**Kick-off: tethered observation drone**

Our customer keeps watch over ports, public events and accident sites. Free-flying drones come down every half hour, and it needs an eye that stays up for a whole shift. We will build a tethered drone with coaxial rotor pairs, 100 a year. The customer's own crews fly them and pay for the repairs.

Its ground station is fixed. It gives 400 V DC, 2,500 W without limit and twice that for seconds, through 100 m of cable weighing 1.3 kg. The cable ends in an earthed plug for an M16 panel socket, and in a snap hook for a 6 mm hole. Gusts pull on the hook with up to 100 N down and 50 N sideways.

- Payload: 3 kg besides the drone's own camera, on two 10 mm rails, 60 mm between centres.
- Camera: turns all round without unwinding, looks from 20° above level to straight down, slews at 60°/s, and keeps the horizon level when the aircraft leans 30°.
- If ground power fails: at least 3 minutes of hover with full payload.
- If any one rotor stops: a controlled landing.
- Mass without payload and cable: 10.5 kg at most.
- Turning rotors stay within a 1.8 m circle. Without tools, the aircraft packs into 950 × 950 × 400 mm.
- Touchdown with payload at 0.5 m/s on concrete, at worst on two feet.
- Weather: steady rain, strong sun, air up to 40 °C.
- The rotors can be stopped from the aircraft and by radio, even if the flight computer hangs.
- A crew changes a blade or a leg within an hour, with hand tools.

We are a general small-series manufacturer: machining, sheet metal, welding, moulding, printing, casting through partners, electronics assembly and finishing, with the usual catalogue suppliers. We do no composite lay-up.

The designer's answer:

**What 2.5 kW can hold up**

I budget 8.7 kg for the aircraft. My first sum of the pieces runs nearer 9.2 kg, so I size on that: 9.2 + 3 + 1.3 kg makes 13.5 kg in the air. The worst gust replaces the cable's weight with a 100 N pull, which is like lifting 22.4 kg for a few seconds.

Three coaxial pairs would save an arm. But the third leg would then stand on the centreline, in the way of either the camera or the payload rails, and each rotor would carry a third more. I take four pairs on the diagonals. The nose stays free for the camera, and the rails slide in from the tail.

For the rotors I choose 20-inch folding blades, 512 mm across. Each needs about 0.48 N m at 4,000 rpm, so the shafts take 8 × 0.48 × 419 rad/s = 1.6 kW. At 85% efficiency that is 1.9 kW from the bus. Power grows with mass to the power 1.5, so 2.5 kW holds about 16 kg and the gust takes 4.1 kW. With 17-inch blades hover would need about 2.25 kW, too close to the limit. With 24-inch blades it would fall to 1.6 kW, but the discs would pass some 30 mm from the hull in plan. At 512 mm they clear it by 80 mm.

The motors are bought outrunners of 180 rpm/V, which give 0.053 N m per ampere. They are rated at 0.5 N m, which holds 14 kg for hours, and peak at 1.1. The two rotors of a pod turn opposite ways, with 94 mm between their blade planes.

**Fixed arms, folding blades**

The rotor axes lie 534 mm from the centre. With the blades folded along the arms, the aircraft measures about 825 mm square and 322 mm high. That fits the box, so the arms need no hinge in their load path.

Each arm is a 20 × 28 mm tube of 6063 with a 1 mm wall. In the gust a pod lifts 55 N at 329 mm from the clamped end: 18 N m on 683 mm³, or 26 MPa, and the tip rises 1 mm. A carbon tube would save about 40 g an arm, which changes little at 13.5 kg, and aluminium takes cross bolts well. Sleeves keep those bolts from crushing the wall.

Two milled root halves close on each arm. They sit between two laser-cut plates of 1.5 mm, 34 mm apart, so plates and roots form a box. A milled beam ties the two roots on each side. At the tip, two milled pod halves close over the tube, with a motor on each outer face and the two motor controllers back to back inside. The pods are aluminium because they also carry the controllers' heat into the rotor wash.

A 19 g blade with its centre about 110 mm out pulls 0.7 kN at 5,500 rpm. It swings on a 6 mm stainless bush let 0.8 mm into both hub plates; half the pull on 0.8 × 6 mm is 72 MPa. A wave washer holds the blade where a hand sets it, and spinning draws it straight.

**Landing without springs**

Sprung feet would soften touchdown but add moving parts. I let the legs flex instead. I estimate, still to be drop-tested, 1,470 N a foot when two feet land at 0.7 m/s, so about 1,050 N at 0.5 m/s. The middle of the sole stands 104 mm outside the socket's mouth. On the leg's 310 mm³ that makes 350 MPa. The leg is therefore 15 mm square tube of 7075-T6 with a 1.5 mm wall; 6061 would yield.

The socket leans 27.4° out from under a collar round the arm. That shape suits investment casting, in A356 treated to T6, with the arm's seat milled. The collar is screwed to the root's end, which takes the landing's moment. The shoes are printed in nylon because leg and rail enter them at odd angles. A rail joins the two feet of each side. Bonded in, it would have to be cut before a leg could come off, so an M4 cross screw holds it in each shoe. The rail is a solid 8 mm rod, which takes the screws' threads and weighs 22 g more than a 10 mm tube. The splay of the legs pulls about 600 N on each screw. The two walls of the shoe's 16 mm square boss offer it 4 × 7.7 mm, which makes 20 MPa; printed nylon yields at some 45.

**Power from two sources**

Three isolated converter modules turn 400 V into 50 V. Two would give 70 A, but the gust takes 82 A; three give 105 A. Their pins bridge two separate boards with an air gap between the tether's side and the bus. They share a finned heat sink. A shroud makes two 40 mm fans draw all their air through the fins, in and out by screens in the belly. I estimate 80 °C at the modules in 40 °C air, to be tested.

The backup is a 12-cell pack of 3.3 Ah: 146 Wh at 1.9 kW is 4.6 minutes. Ideal diodes let whichever source stands higher feed the bus. A charger on board holds the pack just under bus voltage, and a brake chopper takes the current that slowing rotors return.

One transistor switch lies in the return of all eight controllers. A stop button on the starboard beam, the power switch or the radio opens it through a loop of its own, without the flight controller.

The cable hooks onto a 12 mm stainless post near the centre, with a 3 mm doubler on each side of the lower plate. A 50 N side pull, 44 mm down, gives 2.2 N m there. The post's 6 mm hole takes the snap hook. The M16 socket, with its earth contact, sits beside it in a closed well; both are as the cable needs.

**The camera**

Three direct-drive hollow-shaft motors turn pan, tilt and roll. A slip ring on the pan axis lets it turn without end, and the leads run through the shafts. If the head weighs 120 g and sits 5 mm off balance, tilt needs 0.006 N m and its motor gives 0.02. Pan only has to accelerate about 0.2 kg at 25 mm radius: 0.002 N m for full speed in 0.1 s, against 0.03. Roll carries little more than a 16 g camera, far below its 0.02. Silicone dampers carry the whole gimbal, and a neck plate catches it if one tears.

**Wires, skins and assembly**

A supply pair and a signal lead for each controller run in the quarters of the arm, clear of the bolts. They are potted at the arm's outer end, so that water from a pod cannot reach the hull. The battery's leads lie side by side, so that their fields cancel at the compass in the nose. Dome and belly are vacuum-formed in 1.5 mm ASA, which stands sun and needs only one simple tool each at 100 a year.

Each arm is finished on the bench with its pods and leg bracket, then set down with its dowels in the lower plate. Beams, legs and rails follow, then converter, gimbal mount, upper plate and power board, then the camera head, the battery, the shells and last the blades. Once any payload rails are out, the battery is reached by five belly screws and four cradle screws.

**Check against the brief**

- Hover at full load on 2,500 W: the power is met by estimate, 1.9 kW. The motors give 0.48 of their rated 0.5 N m, so a whole shift in 40 °C air is to be tested.
- Gust pull: 4.1 kW for seconds, within the station's double power; to be tested.
- Payload: the rails fit bores of 10.1 mm, 60 mm apart. The 3 kg hang on sheet cradles that I have only estimated; to be tested.
- Camera: endless pan, 25° up to 90° down and 90°/s, against 20°, 90° and 60°/s; met with the aircraft level, except aft. When it leans 30° sideways to the view, ±40° of roll keeps the picture level down to about 45° below the horizon; steeper views are missed. When it leans 30° toward the view, tilt ends 5° below level; when it leans away, 60° below. Roll must move between pan and tilt, where 30° is enough for every view and it no longer lines up with pan straight down; tilt must reach from 20 + 30 = 50° up to 90 + 30 = 120° down. The roll motor's load, and how much lower the head must hang to see past its pan disc and the nose, have to be worked out. Looking sideways or aft, the camera sees legs, blades, cable and payload. Straight aft, the aircraft's own underside hides all that lies more than about 8° above level, so the 20° are missed there. Question to the customer: may the aircraft turn its nose to such views? The cable may twist half a turn at most; to follow a target further round, the aircraft must swing back, and what lies more than about 8° above level is hidden on the way.
- Backup: 4.6 minutes from a full pack. The charger holds it at 48.6 V, or 4.05 V a cell, which I take as 85% full; with 15% kept in reserve, 3.2 minutes remain. That is close to the 3 asked for; to be tested. A pack that has lost a tenth of its capacity gives only 2.9, so it must be larger or be replaced before then.
- One rotor stopped: its partner needs up to 0.96 N m and 5,660 rpm, against peaks of 1.1 N m and 5,500 rpm. That is just past the speed limit, so at full payload the opposite pod must give way a little and the other two lift more; to be tested. The partner also runs at nearly twice its rated 0.5 N m all the way down; how long motor and controller bear that heat has to be worked out.
- Mass: 8.7 kg budget, 9.2 kg by my sum, of 10.5 kg allowed; met.
- Circle and box: 1,580 mm across the tips, within 1,800, and 825 × 825 × 322 mm folded, within 950 × 950 × 400; met.
- Touchdown: to be tested. At 0.7 m/s on two feet the leg would reach about 490 MPa, past the 480 at which it yields, and I estimate 190 of 200 MPa in the cast collar. The flight controller must therefore be set to sink no faster than 0.5 m/s near the ground.
- Rain and heat: the hull's seals, potting and coated boards are in place; to be tested. The camera head and its motors have no seals yet and must get them when the gimbal is redrawn. How hot the battery gets under the black dome in strong sun is still to be calculated; if too hot, the shells must be light.
- Stop: met by radio, missed at the aircraft. A hand reaching for the button passes between discs only 243 mm apart, so crews should use the radio first. The button must move to the end of a fold-out rod that reaches well past the discs' edge, 378 + 256 = 634 mm from the centreline; the rod's stiffness has to be worked out.
- Repairs within an hour, with hand tools: a blade takes two bolts; met. A leg takes three screws: its own and the two of its rail, which then slides 25 mm deeper into the other shoe and lets the leg out. Spare legs come with their shoes on, so no glue has to cure; met.

**Next steps**

These changes aren't in the model that follows yet:

1. Bring the stop button out of the discs' reach: holds up release.
2. Ask the customer about the aft view, then redraw the gimbal: holds up release.

design.py (build123d, millimetres) builds the pieces and their assembly, and ends with product, the parts list, where each made piece names the folder of its shop programs. Its other words: bodies: what moves as one, the first standing still; joins: how the copies of a body hold; joints: a tree, each at 0 in the pose drawn; holds_by: the pair that keeps a setting, or hand, or load; stops: copies that meet at the end of a range; cables: drawn only; order: each copy with the way it comes from, and how far; show: about six seconds of the product at work; carries: the load of its use; yearly: how many are made in a year; spec: the ratings, loads, sizes and flows of such a product; drives: what moves each axis; tools: tool points with their payload; balances: it walks, flies, swims or balances. Part 1 of 4:

FILE: design.py
"""Tethered coaxial eight-rotor drone. x runs aft, y to starboard, z up."""

import functools
import math

from build123d import *


# Layout. The body's pieces have z = 0 at the height of the arms' axis; an arm's pieces have x along the arm.
ARM_Z, ROTOR_R = 236, 534
ARMS = {"front left": 225, "rear left": 315, "rear right": 45, "front right": 135}
PITCH = {2: 0.4, 2.5: 0.45, 3: 0.5, 4: 0.7, 5: 0.8}
CLEAR = {2: 2.4, 2.5: 2.9, 3: 3.4, 4: 4.5, 5: 5.5}
HEAD_BORE = {2: 4.4, 2.5: 5, 3: 6, 4: 8}
PILOT = {2.2: 1.75, 2.9: 2.3}  # for thread-forming screws
CLINCH_HOLE, STUD_HOLE = 4.2, 3
DOWEL, DOWEL_L, DOWEL_PRESS, DOWEL_SLIP = 2.5, 8, 2.48, 2.6  # ISO 2338 pins, reamed tight in one piece and drilled free in the other
LEAD_IN = 0.3
BOND = 0.3  # glue line in printed and cast sockets
SHEET, BEND_R = 1.5, 1.5
SUNK_HEAD = {3: 5.5, 4: 8.96}  # ISO 14581 and ISO 10642

# Shells. A row is one level: its height, nose, tail, half width, and the fullness of nose and tail.
SHELL_WALL, SHELL_GAP, SHELL_DRAFT = 1.5, 0.7, 3
NOSE_X, TAIL_X, BODY_HALF, NOSE_N, TAIL_N = -260, 231, 110, 2.7, 4
DOME_ROWS = [(28, -256, 229.5, 108, 2.7, 4), (34, -251, 229, 105, 2.65, 4), (38, -245, 228, 100, 2.55, 3.9), (41, -238, 223, 94, 2.4, 3.2),
             (45, -229, 220, 89, 2.25, 2.8), (50, -216, 216, 83, 2.15, 2.5), (55, -202, 204, 76, 2.1, 2.2), (65, -167, 168, 62, 2, 2),
             (74.5, -124, 125, 45, 2, 2), (81, -81, 82, 30, 2, 2), (84.2, -41, 41, 15, 2, 2), (85.3, -6, 6, 2.5, 2, 2)]
BELLY_Z, RECESS_Z = -79, -74
BELLY_ROWS = [(-27, -256, 228.5, 108, 2.7, 4), (-40, -249, 226, 105, 2.7, 4.2), (-58, -236, 222, 97, 2.7, 4.5), (-67, -225, 219, 90, 2.7, 4.5),
              (-74, -213, 215, 82, 2.7, 4.5), (BELLY_Z, -204, 210, 75, 2.7, 4.5)]
RECESS_X, RECESS_BLEND = (-70, 95), 14
RAMP_X, RAMP_ANGLE = 114, 7
HATCH_X, HATCH_L, HATCH_W, HATCH_LAP = -190, 38, 30, 5
BELLY_WELL = (-18, 34, 44)  # from x, to x, width: the opening under tether eye and socket
GIMBAL_WELL, GIMBAL_WELL_R = (-29.5, 31.5, 67), 14  # about the pan axis: the belly comes off over the camera
INLET, OUTLET, SCREEN_LAP, SCREEN_T = (-132, -96, 64), (171, 203, 72), 6, 0.8  # cooling air
DUCT_WALL, DUCT_PLAY, DUCT_FOOT, DUCT_SLOPE = 1.2, 0.7, 4, 22
NOTCH_PLAY, SHELL_CORNER, SHELL_HOLE, SHELL_HEAD_SUNK = 0.6, 6, 3.9, 0.2
CLIP_ANGLES, CLIP_SCREW_Z, CLIP_R, CLIP_DEPTH, CLIP_BOLT = (26, 140, 180, 220, 334), 9, 7, 22, 16
GASKET_W, GASKET_T, NOSE_GASKET, TAIL_GASKET = 2, 2, (118.5, 241.5), (-58.7, 58.7)  # foam, squeezed 30% in the seam
SEAL_W, SEAL_T, SEAL_INSET = 3, 1, 0.4  # foam tape, squeezed 40% in the shells' notches

# Arms and roots
ARM_W, ARM_H, ARM_WALL, ARM_R = 20, 28, 1, 2.5
ARM_FROM, ARM_TO = 90, 495
ROOT_W, ROOT_H, ROOT_R, ROOT_SPLIT = 28, 44, 12, 0.25
TONGUE_TO, ROOT_FROM, CHEEK_TO = 122, 129, 197
ROOT_TO = 184
CHEEK_V, BAND_H, BAND_Y, BAND_WEB, BAND_BLEND = 19, 21, 113, 6, 25
ROOT_CHANNEL, POD_CHANNEL = ARM_H + 0.3, ARM_W + 0.3
PINCH_X, PINCH_Z, PINCH_SEAT = 161, 18.2, 4
ROOT_BOLTS, DECK_SCREWS, DECK_SCREW_V = (98, 114), (95, 117), 14.5
ROOT_DOWEL_X, ARM_DOWEL_OUT, DECK_DOWEL_HOLE = 106, 2.5, 2.7
SLEEVE_D, SLEEVE_WALL, SLEEVE_HOLE = 6, 0.8, 6.2
ARM_BUSH_WALL, ARM_BUSH_L, ARM_BUSH_LIP, ARM_BUSH_LEAD = 0.8, 4, 1, 0.6
QUARTER, PAIR_Z, PAIR_PITCH = 6, 7, 3.6  # wires run in an arm's quarters, clear of its sleeves
SUPPLY_WIRE, SIGNAL_WIRE, PHASE_WIRE = 3, 1.4, 1.8
ARMING_X, POWER_SWITCH_X, SWITCH_THREAD, SWITCH_THREAD_L, SWITCH_H = 20, -20, 12, 10, 14

# Centre plates
DECK = 17  # half the gap between them
LID_OPENING, LID_LAP, LID_SCREW = (54, 66), 10, (59.5, 38)  # an octagon over the power board: its sides, and its corners toward the arms
BATTERY_WINDOW = (58, 40, -85, 0)  # length, width, x, y: it passes the battery's plug with both its leads
SPACER_D, SPACER_AT = 7, [(-150, 50), (-150, -50), (152, 50), (152, -50)]

# Pods, with their origin on the rotor axis
POD_H, POD_R, POD_CHAMFER, POD_CORNER = 38, 34, 2, 3.2
POD_FROM, POD_NECK = -101, 15
POD_EARS, EAR_L, EAR_V, EAR_SCREW_V = (-86, -55), 16, 25, 19.5
POD_LUGS, POD_LUG_W, POD_LUG_R, POD_LUG_SCREW_R = (0, 120, 240), 11, 41, 35.5
POD_ROOM_R, POD_LID, POD_LAND, POD_LAND_L, POD_LAND_W = 31.5, 2, 7, 44, 24
POD_SCREW_SEAT, POD_SCREW_L, POD_BOLT_SEAT = 12, 20, 16.5
POD_RELIEF, POD_RELIEF_TO = 0.15, -40  # the necks stand apart, so that their screws squeeze the arm
POD_DOWELS, POD_DOWEL_OUT = [(-35, 12.6), (-35, -12.6)], 3
WIRE_AT, WIRE_HOLE, TAIL_HOLE = (20, 12), 13.5, 10  # the motor's plug passes the hole
GROMMET_WALL, GROMMET_LIP, GROMMET_SQUEEZE = 1.4, 1, 0.15  # potted round the wires, it shuts the pod against rain
POD_DRAIN, POD_DRAIN_AT = 2.5, (-26, 12)  # in the lower half's floor
PHASE_PORT = (WIRE_AT[0], -2, 3)  # the mouth of the controller's socket
ESC_L, ESC_W, ESC_H, PAD_T = 44, 22, 9, 1

# Landing gear, with z = 0 on the floor
LEG, LEG_WALL, LEG_R, LEG_LEAN = 15, 1.5, 2, 27.4
LEG_FOOT_X, LEG_TOP_Z, LEG_BOTTOM_Z = 307.5, 209, 32  # where the leg's axis meets the floor; its ends
LEG_PLAY, LEG_SCREW_DOWN, LEG_PLUG, LEG_PLUG_L = 0.3, 14, 11.5, 24  # a screw draws the leg against the inboard wall of its socket
COLLAR_FROM, COLLAR_TO, SOCKET_Z, SOCKET_W, SOCKET_D = ROOT_TO, 205, 186.5, 22, 20  # the bracket is A356 in the T6 temper
COLLAR_PLAY, COLLAR_SLIT, COLLAR_SCREW_X, COLLAR_LEAD = 0.4, 1, (COLLAR_FROM + COLLAR_TO) / 2, 0.5
ROOT_SCREW_V, ROOT_SCREW_SEAT = 5, 202  # two screws under the arm hold the collar to the root's end
SHOE_Z, SHOE_W, SHOE_KNEE_Z, TOE_X, TOE_Z, TOE_LEAN = 57, 26, 25, 328, 14, 22
SHOE_EDGE, SHOE_KNEE_R = 1.5, 12
SOLE_T, SOLE_PROUD, SOLE_RIM = 3, 0.5, 4  # a rubber pad, let into the shoe's underside, grips the ground
RAIL_D, RAIL_Y, RAIL_Z, RAIL_HALF = 8, 211, 20.5, 187  # a solid rod, tapped across near its ends
RAIL_BOSS, RAIL_BOSS_X, RAIL_SCREW_X = 16, 166, 178  # each screw takes 600 N of the legs' splay, at 20 MPa in the boss
RAIL_PLAY, RAIL_SLIDE = 0.3, 25  # the rail slides into one shoe while the other leg goes in; its screws draw it against the outboard walls

# Rotors, with z = 0 on the pod's face. The motor is a bought outrunner; its bearings are not drawn
MOTOR_D, NECK_D, RING_Z, RING_TOP = 64, 24, 4, 12.2
BASE_SINK, BASE_TOP, BASE_SCREW_R, BASE_THREAD, BASE_SCREW_SEAT = 1, 11, 9, 6.2, -3.8
STATOR_BORE, STATOR_D, STATOR_Z, STATOR_H, WINDING, SLOTS = 23, 58, 4, 6, 1.1, 24
RING_BORE, MAGNET_BORE, MAGNET_TOP, POLES = 62, 58.8, 10.8, 28
NECK_PLAY = 0.02  # in its H7 seat
SHAFT_D, SHAFT_PLAY, SHAFT_CLIP_D, SHAFT_CLIP_T = 6, 0.06, 8.5, 1.2
BELL_T, BELL_FLAT_R, BELL_RIM_R = 1.4, 11, 29.5
SPOKES, SPOKE_W, SPOKE_FILLET = 6, 2, 1.5
# The usual propeller face: a 4 mm pilot and two M3 threads 12 apart
PROP_PILOT, PROP_PILOT_L, PROP_SCREW_R, PROP_THREAD, PROP_BOSS_D = 4, 4, 6, 4.5, 5
HUB_Z, BLOCK_TOP, HUB_TOP = 19.2, 31, 35.5
HUB_L, HUB_W, BLOCK_L, BLADE_BOLT_R = 54, 18, 24, 21.5
PILOT_PLAY, HUB_SCREW_L = 0.03, 12
HUB_SCREW_SEAT = HUB_Z - PROP_THREAD + HUB_SCREW_L
BLADE_Z, BLADE_ROOT_T, BLADE_ROOT_W, BLADE_ROOT_TO, CAMBER = 28, 4.4, 17, 33, 0.025
# Each blade folds on a steel bush, let into hub and cover, between two PTFE washers. A wave washer gives the friction, and spinning draws it straight
BLADE_HOLE, BLADE_PLAY, BUSH_SPIGOT, BLADE_WASHER_D, BLADE_WASHER_T, WAVE_D, WAVE_GAP = 6, 0.04, 0.8, 16, 0.5, 12, 0.6
BLADE_SEAT = BLADE_Z - BLADE_ROOT_T / 2 - BLADE_WASHER_T
COVER_Z = BLADE_Z + BLADE_ROOT_T / 2 + BLADE_WASHER_T + WAVE_GAP
BLADE_BUSH = (4.2, BLADE_HOLE - BLADE_PLAY, COVER_Z - BLADE_SEAT + 2 * BUSH_SPIGOT)
FOLD = 96  # either way, until the root's flank meets the hub's block
# A blade's stations: radius, reach of the straight and of the swelling edge from its axis, pitch angle, thickness, thickness of the edges
BLADE_ROWS = [(BLADE_ROOT_TO, BLADE_ROOT_W / 2, BLADE_ROOT_W / 2, 0, BLADE_ROOT_T, BLADE_ROOT_T), (44, 10, 12.5, 9, 3.6, 1.8), (56, 11.5, 20, 13, 3.3, 0.8),
              (69, 12, 26, 14.5, 3.1, 0.5), (92, 12, 25, 14, 2.9, 0.5), (130, 11.5, 21.5, 12, 2.5, 0.5), (190, 10, 16.5, 9, 1.9, 0.5),
              (238, 8, 12.5, 6, 1.3, 0.5), (256, 4, 7, 5, 0.9, 0.5)]

# Belly lugs: cross bars for the usual gimbal rail mount, two 10 mm rails 60 apart. The rails slide in from the tail, under the belly and beside the tether.
LUG_X, LUG_L, LUG_Z, LUG_EDGE = (-65, 76.5), 24.5, -92.5, 2
PAYLOAD_KG = 3  # besides camera and cable
LUG_B, LUG_RAIL_Y, LUG_BORE, LUG_BORE_Z, LUG_MOUTH = 76, 30, 10.1, -85, 0.4
LUG_ARCH, LUG_WEB_Z, LUG_SLIT, LUG_SCREW_Y, LUG_SCREW_SEAT = 31, -75, 1, 20.5, -89.5  # a screw across a slit clamps each rail
LUG_STUD_Y, LUG_STUD_L, LUG_STUD_HOLE = 9, 16, 4  # the lugs shift on their studs until the rails have lined them up
LUG_POCKET, LUG_POCKET_Y, LUG_POCKET_DEPTH = 18.5, 25.5, 6.5

# Under the lower plate
UNDER = -DECK - SHEET
CRADLE_Z, FLANGE = -66, 15  # the cradles' underside
BATTERY_X, BATTERY_L, BATTERY_W, BATTERY_H, BATTERY_PAD = -82, 86, 140, 40, 3
BATTERY_HALF, BATTERY_CRADLE_W, BATTERY_PAD_T = BATTERY_L / 2 + 2, 76, 1.5 * BATTERY_PAD
BATTERY_PAD_W, BATTERY_PAD_Y = 35, (18.5, 47.5)  # two strips under the pack, and two over it, wide apart and wholly backed by the plate
BATTERY_LEAD_X, BUS_WIRE = -100, 5.5
BATTERY_SCREWS = [(BATTERY_X + s * (BATTERY_HALF + 9), y) for s in (1, -1) for y in (28, -28)]
SINK_X, SINK_L, SINK_W, SINK_H, SINK_BASE, SINK_SIDE, FINS, FIN_T = 90, 96, 92, 24, 4, 6, 18, 1.2
SINK_SCREWS = [(x, y) for x in (42, -42) for y in (43, -43)]
# The modules are through-hole ChiPs of the 6123 size, with their pins at the two short ends.
MODULE_L, MODULE_W, MODULE_H, MODULE_PITCH = 63.3, 22.8, 7.2, 28.5
MODULE_Y = (-MODULE_PITCH, 0, MODULE_PITCH)
MODULE_PIN_X, MODULE_PIN_T, MODULE_PIN_L, POWER_PIN, SIGNAL_PIN, PIN_PLAY = 30.9, 0.4, 4.2, 1.5, 1, 0.5
INPUT_PIN_Y, SIGNAL_PIN_Y, OUTPUT_PIN_Y = (-8, 8), (-1.38, 1.38, 4.13), (-8.25, -2.75, 2.75, 8.25)  # +IN and -IN; three signals; +OUT and -OUT by turns
MODULE_PAD_L, MODULE_PAD_W, MODULE_PAD_T, MODULE_GAP = 70, 23, 1.5, 1.2
MODULE_SCREWS = [(0, y) for y in (-MODULE_PITCH / 2, MODULE_PITCH / 2, -43, 43)]  # one on each side of every module draws it onto its pad
CONVERTER_BOARD_SCREWS, BOARD_SPACER, SINK_RIB = SINK_SCREWS + MODULE_SCREWS, (3.2, 4.5), 10.5
BOARD_RISE = MODULE_GAP + MODULE_H
BOARD_T, CONVERTER_L, CONVERTER_W = 1.6, 98, 104
BARRIER, BARRIER_X, BARRIER_EAR = 2, -7, (5, 37)  # the air gap between tether board and converter board, where it crosses the modules, and its step round the outer screws
CRADLE_FROM, CRADLE_TO, CRADLE_HALF, CRADLE_TABS = 4, 162, 53, ((40, 62), (122, 144))
CONVERTER_SCREWS = [((a + b) / 2, s * (CRADLE_HALF + 9)) for a, b in CRADLE_TABS for s in (1, -1)]
FAN, FAN_T, FAN_Y, FAN_Z, FAN_SCREW, FAN_SCREW_HOLE = 40, 10, 22, -40.5, 16, 3.2
FAN_LEAD_Z, FAN_LEAD_HOLE = -22.5, 4
SHROUD_PLAY, SHROUD_TO, SHROUD_SCREWS, SHROUD_BOSS_D, SHROUD_BOSS_H = 0.2, 170, [(145, 43), (145, -43)], 6.5, 10
SOCKET_AT, SOCKET_THREAD, SOCKET_H, SOCKET_FLANGE = (19, 0), 16, 16, 21
SOCKET_FLATS, SOCKET_PLAY, LOCK_WASHER_T = 14.5, 0.2, 0.8  # its two flats key it in the cradle, and its nut clamps only metal
EARTH_AT, EARTH_STUD_L, TAG_T, TAG_REACH, TAG_H = (30, -20), 8, 0.8, 7, 8
CUP_WALL, CUP_TOP, CUP_SCREWS, CUP_BOSS_D = 1.5, -50.5, [(10, 17), (10, -17)], 6.5
PATCHES, PATCH, PATCH_T, PATCH_HOLE, WING_Y = [(20, 58), (20, -58)], 25, 4, 5, 72  # the radio's antennas look down through the belly
FLANK_Y, FLANK_L, FLANK_W, FLANK_H, FLANK_EAR, FLANK_EAR_T = 68, 56, 34, 16, 8, 2  # the cases of brake chopper and charger
FLANK_SCREWS = [(s * (FLANK_L + FLANK_EAR) / 2, y) for y in (-FLANK_Y, FLANK_Y) for s in (1, -1)]
FLANK_SLOT_Y = 92.5
EYE_X, EYE_D, EYE_L, EYE_FLAT, EYE_HOLE, EYE_HOLE_Z = -6, 12, 51, 6, 6, -44
DOUBLER_L, DOUBLER_W, DOUBLER_T = 28, 40, 3

# Between and on the plates
POWER_HALF, POWER_CORNER, POWER_STANDOFF = 52, 54, 10  # an octagon: its sides, and its corners toward the arms
POWER_SCREWS = [(x, y) for x in (46, -46) for y in (18, -18)]
DAMPER_H, DAMPER_HOLE = 12.5, 6
TRAY_DAMPERS = [(x, y) for x in (38, -38) for y in (22, -22)]
PILOT_L, PILOT_W, PILOT_H = 60, 40, 16
GNSS_X, GNSS_D, GNSS_H, GNSS_RISE, GNSS_HALF, GNSS_SCREW, GNSS_FOOT_Y = -180, 44, 14, 14, 20, 8, 29
RADIO_X, RADIO_L, RADIO_W, RADIO_H, RADIO_SCREW = 150, 36, 56, 14, 20

# Keyed AMASS connectors: width, height, pitch of the poles, length of the female's body and nose, length of the male
PLUGS = {"XT30": (10.2, 5.2, 5, 9.5, 6, 12), "XT90": (20.9, 10.3, 10.9, 12, 10, 27.2), "MR30": (12, 5.2, 7, 8, 6, 14.5)}
PINS = {"XT30PW-F": (8, 1.9), "XT90PW-M": (24.6, 3.8), "MR30PW-M": (13.2, 1.9)}  # how far behind the mating face, and their holes
# Sockets on the boards: x and y of the mating face, and the way it looks
MOTOR_PORT_V, SIGNAL_PORT_R = 7.5, 34
BUS_PORTS, TETHER_PORT = [(POWER_HALF, 0, 0), (-POWER_HALF, 0, 180)], (-CONVERTER_L / 2, SOCKET_AT[1], 180)
FLANK_PORTS = [(14, side * (CONVERTER_W / 2 - 1), side * 90) for side in (-1, 1)]
BUS_WIRES, BUS_WIRE_HOLE = [(41, side * PLUGS["XT90"][2] / 2) for side in (-1, 1)], 4.4  # plus and minus are soldered into the converter board
FAN_PORTS, RADIO_PORT, GIMBAL_PORT, PILOT_PORTS, STOP_PORT = [(33, 15.5), (33, -15.5)], (17, 0), (-15, -16.5), [(0, 4.5), (0, -4.5)], (-33, 15.5)

# Gimbal, with its origin where the three axes meet
GIMBAL_X, GIMBAL_Z = -170, 113
BALL_R, BARREL_R, HEAD_HALF, FACE_X, SEAM_X = 30, 25, 24.5, -23, 14
DISC_D, DISC_Z, DISC_TOP, NECK_HOLE = 56, 32, 42, 34
YOKE_IN, YOKE_OUT, YOKE_R, YOKE_EDGE, YOKE_SCREW, YOKE_SCREW_Z, YOKE_SEAT = 25.5, 32, 17.5, 3, 8, 37, 2.5
CASE_SCREW_R, OUTPUT_SCREW_R, MOTOR_SCREWS, HOLLOW = 10.5, 6.5, (90, 210, 330), 5
CAP_SCREWS = [(y, z) for y in (10, -10) for z in (18.5, -18.5)]
SMALL_D, SMALL_H, PAN_D, PAN_H, PAN_Z = 25, 10, 28, 16, 39  # motors
HEAD_ROOM, HEAD_WALL, ROLL_X = 13.5, 2, 22.5
IDLER_BORE, IDLER_D, IDLER_W, IDLER_Y, PIN_FLANGE = 10, 19, 5, 16, 3.5  # 6800
IDLER_SEAT, IDLER_JOURNAL, IDLER_FLOAT = IDLER_D + 0.03, IDLER_BORE - 0.03, 0.6  # for retaining compound, which sets where the yoke puts it
WINDOW_D, WINDOW_T, CAMERA_D, CARRIER_D, CARRIER_L, CARRIER_SEAT, CARRIER_HOLE = 24, 1.5, 19, 22, 15, 5, 7
CAP_DUCT, CAP_DUCT_W, CAP_DUCT_X, CAP_DUCT_R = 135, 3.2, 25.5, 17.2
TILT_RANGE, ROLL_RANGE, OVERRUN = (-90, 25), (-40, 40), 2  # a hard stop stands just beyond each end
SLIP_D, SLIP_L, SLIP_FLANGE, SLIP_STUB, SLIP_ROOM = 12.5, 20, 15, 7, 23  # a capsule slip ring on the pan motor lets it turn without end
PAN_LEAD_Y, PAN_LEAD_HOLE = -10, 3
TILT_PIN_D, TILT_PIN_R, TILT_PIN_OUT, TILT_SLOT_W, TILT_SLOT_DEPTH = 2, 15, 3.5, 2.8, 2.8
ROLL_RIB_W, ROLL_RIB_R, ROLL_NOTCH = 3, 9.8, 3
GIMBAL_CONTROLLER_Y, GIMBAL_CONTROLLER = 21.5, (24, 18, 6)
NECK_PLATE_T, NECK_POST_L, NECK_POST_W, NECK_SCREW_Y = 2, 14, 9, 34
GIMBAL_DAMPERS = [(x, y) for x in (19, -19) for y in (19, -19)]
GIMBAL_SPACERS = [(x, y) for x in (17, -17) for y in (34, -34)]


# ---------------------------------------------------------------- sketches and holes

CUT, KEEP, ASIDE = Mode.SUBTRACT, Mode.INTERSECT, Mode.PRIVATE


def tan(degrees):
    return math.tan(math.radians(degrees))


def polar(r, degrees):
    return r * math.cos(math.radians(degrees)), r * math.sin(math.radians(degrees))


def on_arm(angle, u, v):
    """A point of an arm, seen from above in the body's coordinates."""
    c, s = polar(1, angle)
    return u * c - v * s, u * s + v * c


def grid(xs, ys):
    return [(x, y) for x in xs for y in ys]


def both(v):
    return v, -v


def moved(points, dx, dy=0):
    return [(x + dx, y + dy) for x, y in points]


def card(length, width, r=0.0, x=0.0, y=0.0):
    """A rectangle, with round corners if r is given."""
    with BuildSketch() as s, Locations((x, y)):
        RectangleRounded(length, width, r) if r else Rectangle(length, width)
    return s.sketch


def disc(d, x=0.0, y=0.0):
    with BuildSketch() as s, Locations((x, y)):
        Circle(d / 2)
    return s.sketch


def outline(points, r=0.0):
    with BuildSketch() as s:
        Polygon(*(points if sum(a[0] * b[1] - a[1] * b[0] for a, b in zip(points, points[1:] + points[:1])) > 0 else points[::-1]), align=None)
        if r:
            fillet(s.vertices(), r)
    return s.sketch


def octagon(half, corner, r):
    side = corner * math.sqrt(2) - half
    return outline([on_arm(a, half, v) for a in range(0, 360, 90) for v in (-side, side)], r)


def wedge(half, inset, reach=30):
    """A sector about -y of that half angle, its sides moved in by inset."""
    apex = -inset / math.sin(math.radians(half))
    return outline([(0, apex), (-reach * tan(half), apex - reach), (reach * tan(half), apex - reach)])


def lathe(points):
    """An (r, z) outline to revolve about z."""
    return Plane.XZ * outline(points)


def at_z(z, sketch):
    return Pos(0, 0, z) * sketch


def block(x0, x1, y0, y1, z0, z1, mode=Mode.ADD):
    extrude(at_z(min(z0, z1), card(abs(x1 - x0), abs(y1 - y0), 0, (x0 + x1) / 2, (y0 + y1) / 2)), abs(z1 - z0), mode=mode)


def bore(d, at, along, depth):
    """A round hole from a point along a direction."""
    extrude(Plane(origin=at, z_dir=along) * disc(d), depth, mode=CUT)


def bores(d, points, z0, z1):
    """Upright holes from one height to another."""
    with BuildSketch(Plane.XY.offset(min(z0, z1))) as s, Locations(*points):
        Circle(d / 2)
    extrude(s.sketch, abs(z1 - z0), mode=CUT)


def tap_drill(m):
    return round(m - PITCH[m], 2)


def drill_depth(m, thread):
    """A blind thread is drilled two and a half pitches deeper."""
    return round(thread + 2.5 * PITCH[m], 1)


def tapped(m, at, along, thread):
    """A blind thread that ends in the point of a 140 degree drill."""
    r, deep = tap_drill(m) / 2, drill_depth(m, thread)
    hole = lathe([(0, 0), (m / 2, 0), (m / 2, thread), (r, thread), (r, deep), (0, deep + r / tan(70))])
    add(Plane(origin=at, z_dir=along) * revolve(hole, Axis.Z, mode=ASIDE), mode=CUT)


def lead_in(d, at, along, size=LEAD_IN):
    """The chamfer at the mouth of a hole."""
    cone = lathe([(0, 0), (d / 2 + size, 0), (d / 2, size), (0, size)])
    add(Plane(origin=at, z_dir=along) * revolve(cone, Axis.Z, mode=ASIDE), mode=CUT)


def dowel_depth(out):
    """The hole for a dowel that stands so far out has room under it for the reamer."""
    return DOWEL_L - out + 0.7


def even(rows, count):
    """Rows at even steps, on curves that pass through the given ones and never overshoot them."""
    steps = [math.hypot(b[0] - a[0], (abs(b[1] - a[1]) + abs(b[3] - a[3])) / 4) for a, b in zip(rows, rows[1:])]
    rates = [[(v - u) / h for u, v in zip(a, b)] for a, b, h in zip(rows, rows[1:], steps)]
    slopes = [rates[0], *([2 * p * q / (p + q) if p * q > 0 else 0 for p, q in zip(a, b)] for a, b in zip(rates, rates[1:])), rates[-1]]
    out = []
    for i in range(count):
        s, k = i * sum(steps) / (count - 1), 0
        while k < len(steps) - 1 and s > steps[k]:
            s, k = s - steps[k], k + 1
        t, h = s / steps[k], steps[k]
        out.append([(1 + 2 * t) * (1 - t) ** 2 * a + t * (1 - t) ** 2 * h * p + t * t * (3 - 2 * t) * b + t * t * (t - 1) * h * q
                    for a, b, p, q in zip(rows[k], rows[k + 1], slopes[k], slopes[k + 1])])
    return out


# ---------------------------------------------------------------- shells


def wall_row(z, side=1, inset=0.0):
    """The level z in the leaning wall of the dome (side 1) or the belly (side -1)."""
    lean = side * z * tan(SHELL_DRAFT) + inset
    return z, NOSE_X + lean, TAIL_X - lean, BODY_HALF - lean, NOSE_N, TAIL_N


def plan_point(row, degrees):
    """A point of one level's outline; 0 is the tail, 180 the nose."""
    z, nose, tail, half, n_nose, n_tail = row
    c, s = polar(1, degrees)
    reach, n = (tail, n_tail) if c > 0 else (nose, n_nose)
    k = (abs(c) ** n + abs(s) ** n) ** (-1 / n)
    return Vector(reach * abs(c) * k, half * s * k, z)


def level(row):
    return Wire([Edge.make_spline([plan_point(row, a) for a in range(0, 360, 10)], periodic=True, parameters=list(range(37)))])


@functools.cache
def hull(side, inset=0.0):
    """The body of the dome (1) or the belly (-1), an inset under its skin. It runs on past the rim."""
    rows = even([*(wall_row(z * side, side) for z in (-14, 0, 12, 19)), *(DOME_ROWS if side > 0 else BELLY_ROWS)], 32 if side > 0 else 16)
    levels = []
    for k, (z, nose, tail, half, *full) in enumerate(rows):
        a, b = rows[max(k - 1, 0)], rows[min(k + 1, len(rows) - 1)]
        slopes = [math.atan2(abs(b[i] - a[i]), abs(b[0] - a[0])) for i in (1, 2, 3)]
        up = inset * math.sin(sum(slopes) / 3)
        ahead, astern, aside = ((inset - up * math.sin(s)) / math.cos(s) for s in slopes)
        levels.append(level((z - side * up, nose + ahead, tail - astern, half - aside, *full)))
    return Solid.make_loft(levels)


def ramp_z(x):
    """The belly's underside on the tail ramp."""
    return BELLY_Z + (x - RAMP_X) * tan(RAMP_ANGLE)


@functools.cache
def belly_body(inset=0.0):
    """The belly with its stepped floor and tail ramp."""
    (x0, x1), low, high, shift = RECESS_X, BELLY_Z + inset + 0.02, RECESS_Z + inset, inset * 0.18
    with BuildPart() as p:
        add(hull(-1, inset))
        with BuildSketch(Plane.XZ) as under:
            Polygon((-300, -100), (260, -100), (260, ramp_z(260) + inset), (RAMP_X, low), (x1 + RECESS_BLEND + shift, low), (x1 + shift, high),
                    (x0 - shift, high), (x0 - RECESS_BLEND - shift, low), (-300, low), align=None)
            fillet(under.vertices().filter_by_position(Axis.Y, high - 0.1, high + 0.1), 20 + inset)
        extrude(amount=130, both=True, mode=CUT)
    return p.part


def oval(play=0.0):
    """The section of an arm root."""
    return card(ROOT_W + 2 * play, ROOT_H + 2 * play, ROOT_R + play)


@functools.cache
def flanks(play):
    """The roots and side beams where they pass the shells, with some play all round."""
    with BuildPart() as p:
        for angle in ARMS.values():
            with BuildSketch(Plane.YZ.rotated((0, 0, angle)).offset(TONGUE_TO - 10)):
                add(oval(play))
                Rectangle(2 * (CHEEK_V + play), BAND_H + 2 * play)
            extrude(amount=85)
        with Locations((0, BODY_HALF), (0, -BODY_HALF)):
            Box(190, 20, BAND_H + 2 * play)
    return p.part


@functools.cache
def rim_trim(side):
    """What is trimmed from a shell: all past its rim, and notches for the roots and side beams."""
    with BuildPart() as p:
        block(-300, 300, -150, 150, side * SHELL_GAP, -side * 30)
        add(flanks(NOTCH_PLAY))
    return p.part


def window(size, more=0.0):
    x0, x1, width = size
    return card(x1 - x0 + 2 * more, width + 2 * more, SHELL_CORNER, (x0 + x1) / 2)


def hatch_outline(more=0.0):
    return card(HATCH_L + 2 * more, HATCH_W + 2 * more, 10 + more, HATCH_X)


def gimbal_well(play=0.0):
    x0, x1, width = GIMBAL_WELL
    return card(x1 - x0 - 2 * play, width - 2 * play, GIMBAL_WELL_R - play, (x0 + x1) / 2)


def belly_openings():
    return [window(BELLY_WELL), window(INLET), window(OUTLET), Pos(GIMBAL_X, 0) * gimbal_well(), *(card(LUG_L + 2 * NOTCH_PLAY, LUG_B + 2 * NOTCH_PLAY, 3.2, x) for x in LUG_X)]


def clip_places():
    """The places on the inside of the rim, with x pointing out of the wall."""
    rim, up = functools.partial(plan_point, wall_row(0, 1, SHELL_WALL)), Vector(0, 0, 1)
    return [Location(Plane(origin=rim(a), x_dir=(rim(a + 1) - rim(a - 1)).cross(up), z_dir=up)) for a in CLIP_ANGLES]


def clip_seat(side):
    """On a clip: the mouth of the insert for the dome (1) or the belly (-1), with z pointing out."""
    return Plane(origin=(-CLIP_SCREW_Z * tan(SHELL_DRAFT), 0, side * CLIP_SCREW_Z), z_dir=(1, 0, side * tan(SHELL_DRAFT)))


def shell_screws(side):
    """Where each screw's head lies flush in a shell, with z pointing out."""
    walls = [(plan_point(wall_row(0), a) - at.position).dot(at.x_axis.direction) for a, at in zip(CLIP_ANGLES, clip_places())]
    return [at * clip_seat(side).offset(wall - SHELL_HEAD_SUNK).location for at, wall in zip(clip_places(), walls)]


def shell(side, body, room, openings):
    r, head = SHELL_HOLE / 2, SUNK_HEAD[3] / 2
    sunk = revolve(lathe([(0, -4), (r, -4), (r, r - head), (head, 0), (head, 3), (0, 3)]), Axis.Z)
    with BuildPart() as p:
        add(body)
        add(room, mode=CUT)
        add(rim_trim(side), mode=CUT)
        add([extrude(o, side * 100, mode=ASIDE) for o in openings] + [at * sunk for at in shell_screws(side)], mode=CUT)
    return p.part


def make_dome():
    return shell(1, hull(1), hull(1, SHELL_WALL), [hatch_outline()])


def make_belly():
    return shell(-1, belly_body(), belly_body(SHELL_WALL), belly_openings())


def make_hatch():
    """A flush cover over the satellite antenna, bonded in by its flange."""
    with BuildPart() as p:
        extrude(at_z(30, hatch_outline(HATCH_LAP)), 50)
        add(hull(1, SHELL_WALL + 0.05), mode=KEEP)
        add(extrude(at_z(35, hatch_outline(-0.5)), 50, mode=ASIDE) & hull(1))
        add(hull(1, 2 * SHELL_WALL), mode=CUT)
    return p.part


def screen_outline(size):
    x0, x1, width = size
    with BuildSketch() as s:
        RectangleRounded(x1 - x0 + 2 * SCREEN_LAP, width + 2 * SCREEN_LAP, SHELL_CORNER)
        with GridLocations(4, width / 2, int((x1 - x0) / 4), 2):
            SlotOverall(width / 2 - 2, 2.6, rotation=90, mode=CUT)
    return s.sketch


def make_screen(size):
    with BuildPart() as p:
        extrude(screen_outline(size), SCREEN_T)
    return p.part


def make_inlet_screen():
    return make_screen(INLET)


def make_outlet_screen():
    return make_screen(OUTLET)


def make_air_duct():
    """A hood on the belly's floor. It leads the fans' air to the outlet screen; the shroud's roof covers the gap that passes the fans' screws."""
    front, back, half = CRADLE_TO + 1, OUTLET[1] + SCREEN_LAP + DUCT_PLAY + DUCT_WALL, OUTLET[2] / 2 + SCREEN_LAP + DUCT_PLAY
    floor = lambda x, up=0.0: (x, ramp_z(x) + SHELL_WALL + 0.05 + up)
    side = lambda wall: [floor(front + wall, -wall), floor(back - wall, -wall), (back - wall, FAN_WALL_TOP - DUCT_SLOPE - wall / 2),
                         (back - DUCT_SLOPE - wall / 2, FAN_WALL_TOP - wall), (front + wall, FAN_WALL_TOP - wall)]
    with BuildPart() as p:
        extrude(Plane.XZ * outline(side(0)), half + DUCT_WALL, both=True)
        extrude(Plane.XZ * outline([floor(front), floor(back), floor(back, DUCT_WALL), floor(front, DUCT_WALL)]), half + DUCT_WALL + DUCT_FOOT, both=True)
        extrude(Plane.XZ * outline(side(DUCT_WALL)), half, both=True, mode=CUT)
        block(front - 1, front + 3.5, *both(half), FAN_Z - FAN / 2 - 1, 0, CUT)
    return p.part


def rim_strip(first, last, inset, width):
    """A strip along the rim, between two angles of its outline."""
    edges = [[plan_point(wall_row(0, 1, at), first + k * (last - first) / 24) for k in range(25)] for at in (inset, inset + width)]
    with BuildSketch() as s:
        with BuildLine():
            for points in edges:
                Spline(*points)
            Line(edges[0][0], edges[1][0])
            Line(edges[0][-1], edges[1][-1])
        make_face()
    return s.sketch


def gasket_outline(first, last):
    return rim_strip(first, last, 0, GASKET_W)


def make_gasket(first, last):
    with BuildPart() as p:
        extrude(at_z(-SHELL_GAP, gasket_outline(first, last)), GASKET_T)
    return p.part


def make_nose_gasket():
    return make_gasket(*NOSE_GASKET)


def make_tail_gasket():
    return make_gasket(*TAIL_GASKET)


def make_flank_seal():
    """A loop of tape round one side's beam and roots, on which both shells' notches close. The gaskets butt on it."""
    with BuildPart() as p:
        extrude(rim_strip(TAIL_GASKET[1] - 5, NOSE_GASKET[0] + 5, SEAL_INSET, SEAL_W), ROOT_H, both=True)
        add(flanks(SEAL_T), mode=KEEP)
        add(flanks(0), mode=CUT)
    return p.part


def make_shell_clip():
    """Stands between the plates; its face leans with both shells, and a groove clears the gasket."""
    lean = DECK * tan(SHELL_DRAFT)
    with BuildPart() as p:
        revolve(Pos(-CLIP_R, 0) * lathe([(0, -DECK), (CLIP_R - lean, -DECK), (CLIP_R, 0), (CLIP_R - lean, DECK), (0, DECK)]), Axis((-CLIP_R, 0, 0), (0, 0, 1)))
        extrude(card(CLIP_DEPTH - CLIP_R, 9, 2, -(CLIP_DEPTH + CLIP_R) / 2), DECK, both=True)
        block(SHELL_WALL - GASKET_W - 0.5, 1, -10, 10, *both(GASKET_T), CUT)
        for side in (1, -1):
            extrude(clip_seat(side).offset(1) * disc(4), -9.5, mode=CUT)
        bores(PILOT[2.9], [(-CLIP_BOLT, 0)], -DECK, DECK)
    return p.part


# ---------------------------------------------------------------- centre frame


def deck_screws():
    return [on_arm(a, u, v) for a in ARMS.values() for u in DECK_SCREWS for v in both(DECK_SCREW_V)]


def flush_screws():
    """The deck screws over the battery are countersunk, so that nothing stands out toward the cells."""
    return [(x, y) for x, y in deck_screws() if x < 0 and abs(y) < BATTERY_W / 2 + BATTERY_PAD]


def button_screws():
    return [at for at in deck_screws() if at not in flush_screws()]


def clip_screws():
    return [tuple((at * Pos(-CLIP_BOLT, 0)).position)[:2] for at in clip_places()]


def plate_outline(holes, windows):
    """Holes by diameter; windows as (length, width, x, y), each on both sides of the centre line."""
    shoulder = [on_arm(45, TONGUE_TO + 2, v) for v in both(CHEEK_V + 2)]
    half = [(220, 14), (216, 62), (150, 74), shoulder[1], shoulder[0], *((-x, y) for x, y in shoulder), (-160, 70), (-220, 66), (-249, 12)]
    with BuildSketch() as s:
        add(outline(half + [(x, -y) for x, y in half[::-1]], 5))
        for d, points in {CLEAR[3]: deck_screws() + clip_screws() + SPACER_AT + holes.pop(CLEAR[3], []), **holes}.items():
            with Locations(*points):
                Circle(d / 2, mode=CUT)
        for length, width, x, y in windows:
            with Locations(*{(x, y), (x, -y)}):
                RectangleRounded(length, width, 5, mode=CUT)
    return s.sketch


def deck_dowels():
    return [on_arm(a, ROOT_DOWEL_X, v) for a in ARMS.values() for v in both(DECK_SCREW_V)]


def lower_nuts():
    return BATTERY_SCREWS + CONVERTER_SCREWS + FLANK_SCREWS


def lower_plate_outline():
    return plate_outline({CLEAR[3]: moved(GIMBAL_SPACERS, GIMBAL_X), CLINCH_HOLE: lower_nuts() + POWER_SCREWS, CLEAR[5]: [(EYE_X, 0)], DECK_DOWEL_HOLE: deck_dowels()},
                         [(56, 11, 0, FLANK_SLOT_Y), (24, 26, 19, 26), (76, 86, 98, 0), (34, 90, 181, 0), BATTERY_WINDOW, (52, 44, -174, 0), (18, 72, -215, 0)])


def lid_screws():
    u, v = LID_SCREW
    return [on_arm(a, u, aside) for a in range(0, 360, 90) for aside in both(v)]


def upper_nuts():
    return grid([GNSS_X], both(GNSS_FOOT_Y)) + lid_screws()


def upper_plate_outline():
    return plate_outline({CLEAR[3]: grid([RADIO_X], both(RADIO_SCREW)), CLINCH_HOLE: upper_nuts()},
                         [(84, 20, 0, 79), (56, 88, 98, 0), (28, 90, 186, 0), (74, 84, -107, 0), (28, 80, -212, 0)]) - octagon(*LID_OPENING, 5)


def deck_lid_outline():
    """It carries the flight controller's tray; with it off, the motors' plugs are in reach and the power board lifts out."""
    half, corner = LID_OPENING
    return pierced(octagon(half + LID_LAP, corner + LID_LAP, 5) - card(54, 44, 5), {CLEAR[3]: lid_screws(), DAMPER_HOLE: TRAY_DAMPERS})


def make_deck_lid():
    return make_plate(deck_lid_outline())


def make_lower_plate():
    with BuildPart() as p:
        extrude(lower_plate_outline(), SHEET)
        for x, y in flush_screws():
            lead_in(CLEAR[3], (x, y, 0), (0, 0, 1), (SUNK_HEAD[3] - CLEAR[3]) / 2)
    return p.part


def make_upper_plate():
    with BuildPart() as p:
        extrude(upper_plate_outline(), SHEET)
    return p.part


SPACER_THREAD = 8


def make_spacer():
    r, length = SPACER_D / 2, 2 * DECK
    with BuildPart() as p:
        revolve(lathe([(0, 0), (r - 0.3, 0), (r, 0.3), (r, length - 0.3), (r - 0.3, length), (0, length)]), Axis.Z)
        tapped(3, (0, 0, 0), (0, 0, 1), SPACER_THREAD)
        tapped(3, (0, 0, length), (0, 0, -1), SPACER_THREAD)
    return p.part


def root_outline():
    """A root half seen from its side: tongue, a relief, the oval's caps, and the cheek's tip."""
    z, relief = BAND_H / 2, (ROOT_FROM - TONGUE_TO) / 2
    with BuildSketch() as s:
        add(card(TONGUE_TO - ARM_FROM, 2 * DECK, 0, (ARM_FROM + TONGUE_TO) / 2))
        add(card(ROOT_TO - ROOT_FROM, ROOT_H, 0, (ROOT_FROM + ROOT_TO) / 2))
        add(card(CHEEK_TO - ARM_FROM, BAND_H, 0, (ARM_FROM + CHEEK_TO) / 2))
        fillet([v for v in s.vertices() if abs(abs(v.Y) - z) < 0.01 and v.X < CHEEK_TO - 1], relief - 0.3)
    return s.sketch


def root_caps():
    """Seen from the side, what lies under the oval's surface and not at the cheek's height."""
    with BuildSketch() as s, Locations(*grid([(TONGUE_TO + CHEEK_TO + 10) / 2], both(BAND_H / 2 + 10))):
        RectangleRounded(CHEEK_TO + 10 - TONGUE_TO, 20, (ROOT_FROM - TONGUE_TO) / 2 - 0.3)
    return s.sketch


DECK_THREAD, ROOT_THREAD = 8, 8
DECK_SINK = 4  # the deck screws' threads are countersunk, clear of a flush head's cone


def root_half(heads):
    """Half of an arm root, on the side y > 0. One half takes the pinch screws' heads and the arm's dowel, the other their threads. Both fit either way up."""
    with BuildPart() as p:
        extrude(Plane.XZ.offset(-ROOT_SPLIT) * root_outline(), ROOT_SPLIT - CHEEK_V)
        beside = extrude(Plane.XZ * root_caps(), -CHEEK_V, mode=ASIDE)
        add(beside - extrude(Plane.YZ * oval(), 2 * CHEEK_TO, mode=ASIDE), mode=CUT)
        block(0, COLLAR_TO, 0, ARM_W / 2, *both(ROOT_CHANNEL / 2), CUT)
        block(ROOT_TO, COLLAR_TO, 0, ROOT_W / 2 + COLLAR_PLAY, *both(ROOT_H), CUT)
        for x in ROOT_BOLTS:
            bore(CLEAR[4], (x, 0, 0), (0, 1, 0), CHEEK_V)
        if heads:
            bore(DOWEL_PRESS, (ROOT_DOWEL_X, 0, 0), (0, 1, 0), CHEEK_V)
        for side in (1, -1):
            bore(CLEAR[2.5] if heads else 2.5, (PINCH_X, 0, side * PINCH_Z), (0, 1, 0), CHEEK_V)
            if heads:
                bore(HEAD_BORE[2.5], (PINCH_X, PINCH_SEAT, side * PINCH_Z), (0, 1, 0), CHEEK_V)
            for x in DECK_SCREWS:
                tapped(3, (x, DECK_SCREW_V, side * DECK), (0, 0, -side), DECK_THREAD)
                lead_in(3, (x, DECK_SCREW_V, side * DECK), (0, 0, -side), (DECK_SINK - 3) / 2)
            bore(DOWEL_PRESS, (ROOT_DOWEL_X, DECK_SCREW_V, side * DECK), (0, 0, -side), dowel_depth(SHEET))
            tapped(3, (ROOT_TO, ROOT_SCREW_V, side * PINCH_Z), (-1, 0, 0), ROOT_THREAD)
    return p.part


def make_root_outer_half():
    return root_half(True)


def make_root_inner_half():
    return root_half(False)


BEAM_THREAD = 8.5


def beam_outline():
    """The side beam from above: a band that sweeps into the cheeks of two roots, with a block for their bolts at each end."""
    crotch = BAND_Y * math.sqrt(2) - CHEEK_V
    heel, back = on_arm(45, ARM_FROM + 3, CHEEK_V), on_arm(45, ARM_FROM + 3, CHEEK_V + 13)
    web = BAND_Y - BAND_WEB
    half = [(back[0], web), back, heel, on_arm(45, crotch + 20, CHEEK_V), on_arm(45, crotch + 20, CHEEK_V + 0.01), on_arm(45, crotch, CHEEK_V + 0.01)]
    with BuildSketch() as s:
        add(outline(half + [(-x, y) for x, y in half[::-1]]))
        fillet([v for v in s.vertices() if abs(v.Y - BAND_Y) < 0.1], BAND_BLEND)
        fillet([v for v in s.vertices() if abs(v.Y - web) < 0.1], 8)
        with Locations(*(Rot(0, 0, a) * Pos(crotch + 24, 0) for a in (45, 135))):
            Rectangle(40, 60, mode=CUT)
    return s.sketch


def beam_holes():
    return [((*on_arm(a, u, s * CHEEK_V), 0), (*on_arm(a, 0, s), 0)) for a, s in ((45, 1), (135, -1)) for u in ROOT_BOLTS]

def switch_holes():
    return [((x, BAND_Y, 0), (0, -1, 0)) for x in (ARMING_X, POWER_SWITCH_X)]


def beam(switches):
    with BuildPart() as p:
        extrude(beam_outline(), BAND_H / 2, both=True)
        for at, along in beam_holes():
            tapped(4, at, along, BEAM_THREAD)
        for at, along in switches:
            bore(SWITCH_THREAD + 0.2, at, along, BAND_WEB)
    return p.part


def make_side_beam():
    return beam([])


def make_switch_beam():
    return beam(switch_holes())


def tube_section(w, h, wall, r):
    return card(w, h, r) - card(w - 2 * wall, h - 2 * wall, r - wall)


def make_arm():
    with BuildPart() as p:
        extrude(Plane.YZ.offset(ARM_FROM) * tube_section(ARM_W, ARM_H, ARM_WALL, ARM_R), ARM_TO - ARM_FROM)
        for x in ROOT_BOLTS:
            bore(SLEEVE_HOLE, (x, -ARM_W, 0), (0, 1, 0), 2 * ARM_W)
        bore(DOWEL_SLIP, (ROOT_DOWEL_X, -ARM_W, 0), (0, 1, 0), 2 * ARM_W)
        bores(SLEEVE_HOLE, [(ROTOR_R + x, 0) for x in POD_EARS], -ARM_H, ARM_H)
    return p.part


ARM_BUSH = ARM_W - 2 * (ARM_WALL + BOND), ARM_H - 2 * (ARM_WALL + BOND)


def arm_bush_bore():
    return card(*(size - 2 * ARM_BUSH_WALL for size in ARM_BUSH), 0.5)


def make_arm_bush():
    """It keeps the wires off the tube's sawn end, which lies on z = 0, and leads the arm into the leg's collar."""
    w, h = ARM_BUSH
    with BuildPart() as p:
        extrude(card(w + 2 * ARM_WALL, h + 2 * ARM_WALL, ARM_R), ARM_BUSH_LIP)
        chamfer(p.faces().sort_by(Axis.Z)[-1].edges(), ARM_BUSH_LEAD)
        extrude(card(w, h, ARM_R - ARM_WALL), -ARM_BUSH_L)
        extrude(arm_bush_bore(), ARM_BUSH_L, both=True, mode=CUT)
    return p.part


def make_sleeve(length):
    """It keeps a cross bolt from crushing the arm, and is dressed flush after bonding."""
    with BuildPart() as p:
        Cylinder(SLEEVE_D / 2, length)
        Cylinder(SLEEVE_D / 2 - SLEEVE_WALL, length, mode=CUT)
    return p.part


def make_root_sleeve():
    return make_sleeve(ARM_W)


def make_pod_sleeve():
    return make_sleeve(ARM_H)


def make_board_spacer():
    return bush(*BOARD_SPACER, BOARD_RISE)


# ---------------------------------------------------------------- pods


def pod_outline():
    with BuildSketch() as s:
        Circle(POD_R)
        add(card(-POD_FROM, 2 * POD_NECK, 0, POD_FROM / 2))
        with Locations(*grid(POD_EARS, [0])):
            Rectangle(EAR_L, 2 * EAR_V)
        with Locations(*(Rot(0, 0, a) * Pos(POD_LUG_R / 2, 0) for a in POD_LUGS)):
            Rectangle(POD_LUG_R, POD_LUG_W)
        on_barrel = lambda v: abs(math.hypot(v.X, v.Y) - POD_R) < 0.01
        fillet([v for v in s.vertices() if on_barrel(v) or abs(abs(v.Y) - POD_NECK) < 0.01 and v.X > POD_FROM + 1], POD_CORNER)
    return s.sketch


def pod_screws():
    return grid(POD_EARS, both(EAR_SCREW_V)) + [polar(POD_LUG_SCREW_R, a) for a in POD_LUGS]


def base_screws():
    return [polar(BASE_SCREW_R, a) for a in (45, 135, 225, 315)]


def pod_land():
    return card(POD_LAND_W, POD_LAND_L, 4)


POD_THREAD = POD_SCREW_L - POD_SCREW_SEAT + 1.5


def pod_half(heads):
    """Half of a pod, from its split face at z = 0 to the motor's face. The upper half takes the screws' heads, the lower their threads."""
    top = POD_H / 2
    with BuildPart() as p:
        extrude(pod_outline(), top)
        chamfer(p.faces().sort_by(Axis.Z)[-1].edges(), POD_CHAMFER)
        extrude(disc(2 * POD_ROOM_R), top - POD_LID, mode=CUT)
        block(POD_FROM - 1, -POD_ROOM_R + 5, *both(POD_CHANNEL / 2), 0, ARM_H / 2, CUT)
        block(POD_FROM - 1, POD_RELIEF_TO, *both(POD_R), 0, POD_RELIEF, CUT)
        extrude(at_z(top - POD_LAND, pod_land()), POD_LAND)
        bores(NECK_D, [(0, 0)], top - BASE_SINK, top)
        bores(TAIL_HOLE, [(0, 0)], 0, top)
        bores(WIRE_HOLE, [WIRE_AT], 0, top)
        bores(CLEAR[3], base_screws(), 0, top)
        bores(HEAD_BORE[3], base_screws(), 0, top + BASE_SCREW_SEAT)
        bores(CLEAR[4] if heads else 4, grid(POD_EARS, [0]), 0, top)
        if heads:
            bores(HEAD_BORE[4], grid(POD_EARS, [0]), POD_BOLT_SEAT, top)
            bores(CLEAR[3], pod_screws(), 0, top)
            bores(HEAD_BORE[3], pod_screws(), POD_SCREW_SEAT, top)
            bores(DOWEL_SLIP, POD_DOWELS, 0, POD_DOWEL_OUT + 1)
        else:
            bores(DOWEL_PRESS, POD_DOWELS, 0, dowel_depth(POD_DOWEL_OUT))
            bores(POD_DRAIN, [POD_DRAIN_AT], 0, top)
            for x, y in pod_screws():
                tapped(3, (x, y, 0), (0, 0, 1), POD_THREAD)
    return p.part


def make_pod_top():
    return pod_half(True)


def make_pod_bottom():
    return pod_half(False)


ESC_GAP = POD_H - 2 * (POD_LAND + PAD_T + ESC_H)
CUSHION_T = 1.5 * ESC_GAP


def cushion_outline():
    return card(ESC_W - 4, ESC_L - 8, 2)


def make_controller_cushion():
    with BuildPart() as p:
        extrude(cushion_outline(), CUSHION_T / 2, both=True)
    return p.part


# ---------------------------------------------------------------- landing gear


def leg_x(z):
    return LEG_FOOT_X - z * tan(LEG_LEAN)


def leg_plane(z, base=0.0):
    """Square to the leg at the height z, looking up along it."""
    return Plane(origin=(leg_x(z), 0, z - base), x_dir=(1, 0, tan(LEG_LEAN)), z_dir=(-tan(LEG_LEAN), 0, 1))


LEG_L = (LEG_TOP_Z - LEG_BOTTOM_Z) * math.hypot(1, tan(LEG_LEAN))
SOCKET_HALF = SOCKET_D / 2 * math.hypot(1, tan(LEG_LEAN))  # of a socket, measured level


def shoe_seat():
    return card(LEG + 2 * BOND, LEG + 2 * BOND, LEG_R)


def leg_seat():
    return card(LEG + LEG_PLAY, LEG + LEG_PLAY, LEG_R, LEG_PLAY / 2)


def arm_seat(more=0.0):
    return card(POD_CHANNEL + 2 * more, ROOT_CHANNEL + 2 * more, ARM_R + 0.1 + more)


def leg_screw_seat():
    """On the bracket's inboard wall, with z pointing out."""
    leg = leg_plane(LEG_TOP_Z, ARM_Z)
    return Plane(origin=leg.from_local_coords((-SOCKET_D / 2, 0, -LEG_SCREW_DOWN)), z_dir=-leg.x_dir)


def root_screws():
    return grid(both(ROOT_SCREW_V), [-PINCH_Z])


def make_leg():
    with BuildPart() as p:
        extrude(tube_section(LEG, LEG, LEG_WALL, LEG_R), LEG_L)
        bore(CLEAR[5], (0, 0, LEG_L - LEG_SCREW_DOWN), (-1, 0, 0), LEG)
    return p.part


def make_leg_plug():
    """Bonded into the leg's top, at z = 0: the thread for its screw, and a filling against crushing."""
    with BuildPart() as p:
        extrude(card(LEG_PLUG, LEG_PLUG), -LEG_PLUG_L)
        bore(5, (-LEG_PLUG, 0, -LEG_SCREW_DOWN), (1, 0, 0), 2 * LEG_PLUG)
    return p.part


def bracket_body():
    """The leg bracket before its seats: an oval collar, and a socket that leans out from under it."""
    low, top = SOCKET_Z - ARM_Z, -ROOT_CHANNEL / 2
    knee = (LEG_FOOT_X - SOCKET_HALF - COLLAR_FROM) / tan(LEG_LEAN) - ARM_Z
    inner, outer = (lambda z, s=s: leg_x(z + ARM_Z) + s * SOCKET_HALF for s in (-1, 1))
    side = [(inner(low), low), (outer(low), low), (outer(top - 4), top - 4), (COLLAR_TO - 1, top), (COLLAR_FROM, top), (COLLAR_FROM, knee)]
    with BuildPart() as p:
        extrude(Plane.XZ * outline(side), SOCKET_W / 2, both=True)
        fillet([e for e in p.edges().filter_by(GeomType.LINE) if e.length > SOCKET_HALF * 2 + 2], 1)
        extrude(Plane.YZ.offset(COLLAR_FROM) * oval(), COLLAR_TO - COLLAR_FROM)
    return p.part


COLLAR_THREAD = 6.8


def make_leg_bracket():
    """Its collar is screwed to the root's end, which takes the landing's moment; a screw across the slit clamps it on the arm."""
    screw = lambda y: (COLLAR_SCREW_X, y, PINCH_Z)
    with BuildPart() as p:
        add(bracket_body())
        extrude(Plane.YZ.offset(COLLAR_FROM) * arm_seat(), COLLAR_TO - COLLAR_FROM, mode=CUT)
        loft([Plane.YZ.offset(COLLAR_TO - COLLAR_LEAD) * arm_seat(), Plane.YZ.offset(COLLAR_TO) * arm_seat(COLLAR_LEAD)], mode=CUT)
        extrude(leg_plane(LEG_TOP_Z, ARM_Z) * leg_seat(), -50, mode=CUT)
        extrude(leg_screw_seat() * disc(CLEAR[5]), -SOCKET_D / 2, mode=CUT)
        for y, z in root_screws():
            bore(CLEAR[3], (COLLAR_FROM, y, z), (1, 0, 0), SOCKET_D)
            bore(HEAD_BORE[3], (ROOT_SCREW_SEAT, y, z), (1, 0, 0), SOCKET_D)
        block(ROOT_TO, COLLAR_TO, *both(COLLAR_SLIT / 2), 0, ROOT_H, CUT)
        bore(HEAD_BORE[2.5], screw(PINCH_SEAT), (0, 1, 0), ROOT_W)
        bore(CLEAR[2.5], screw(0), (0, 1, 0), ROOT_W)
        tapped(2.5, screw(0), (0, -1, 0), COLLAR_THREAD)
    return p.part


SOLE_FROM, SOLE_TO = leg_x(SOLE_PROUD) - SOCKET_HALF, TOE_X + (TOE_Z - SOLE_PROUD) * tan(TOE_LEAN)


def shoe_side():
    """Heel, toe, instep and shaft."""
    return [(SOLE_FROM, SOLE_PROUD), (SOLE_TO, SOLE_PROUD), (TOE_X, TOE_Z), (leg_x(SHOE_KNEE_Z) + SOCKET_HALF, SHOE_KNEE_Z),
            (leg_x(SHOE_Z) + SOCKET_HALF, SHOE_Z), (leg_x(SHOE_Z) - SOCKET_HALF, SHOE_Z)]


def sole_outline(play=0.0):
    inset = 2 * (SOLE_RIM - play)
    return card(SOLE_TO - SOLE_FROM - inset, SHOE_W - inset, 3 + play, (SOLE_FROM + SOLE_TO) / 2)
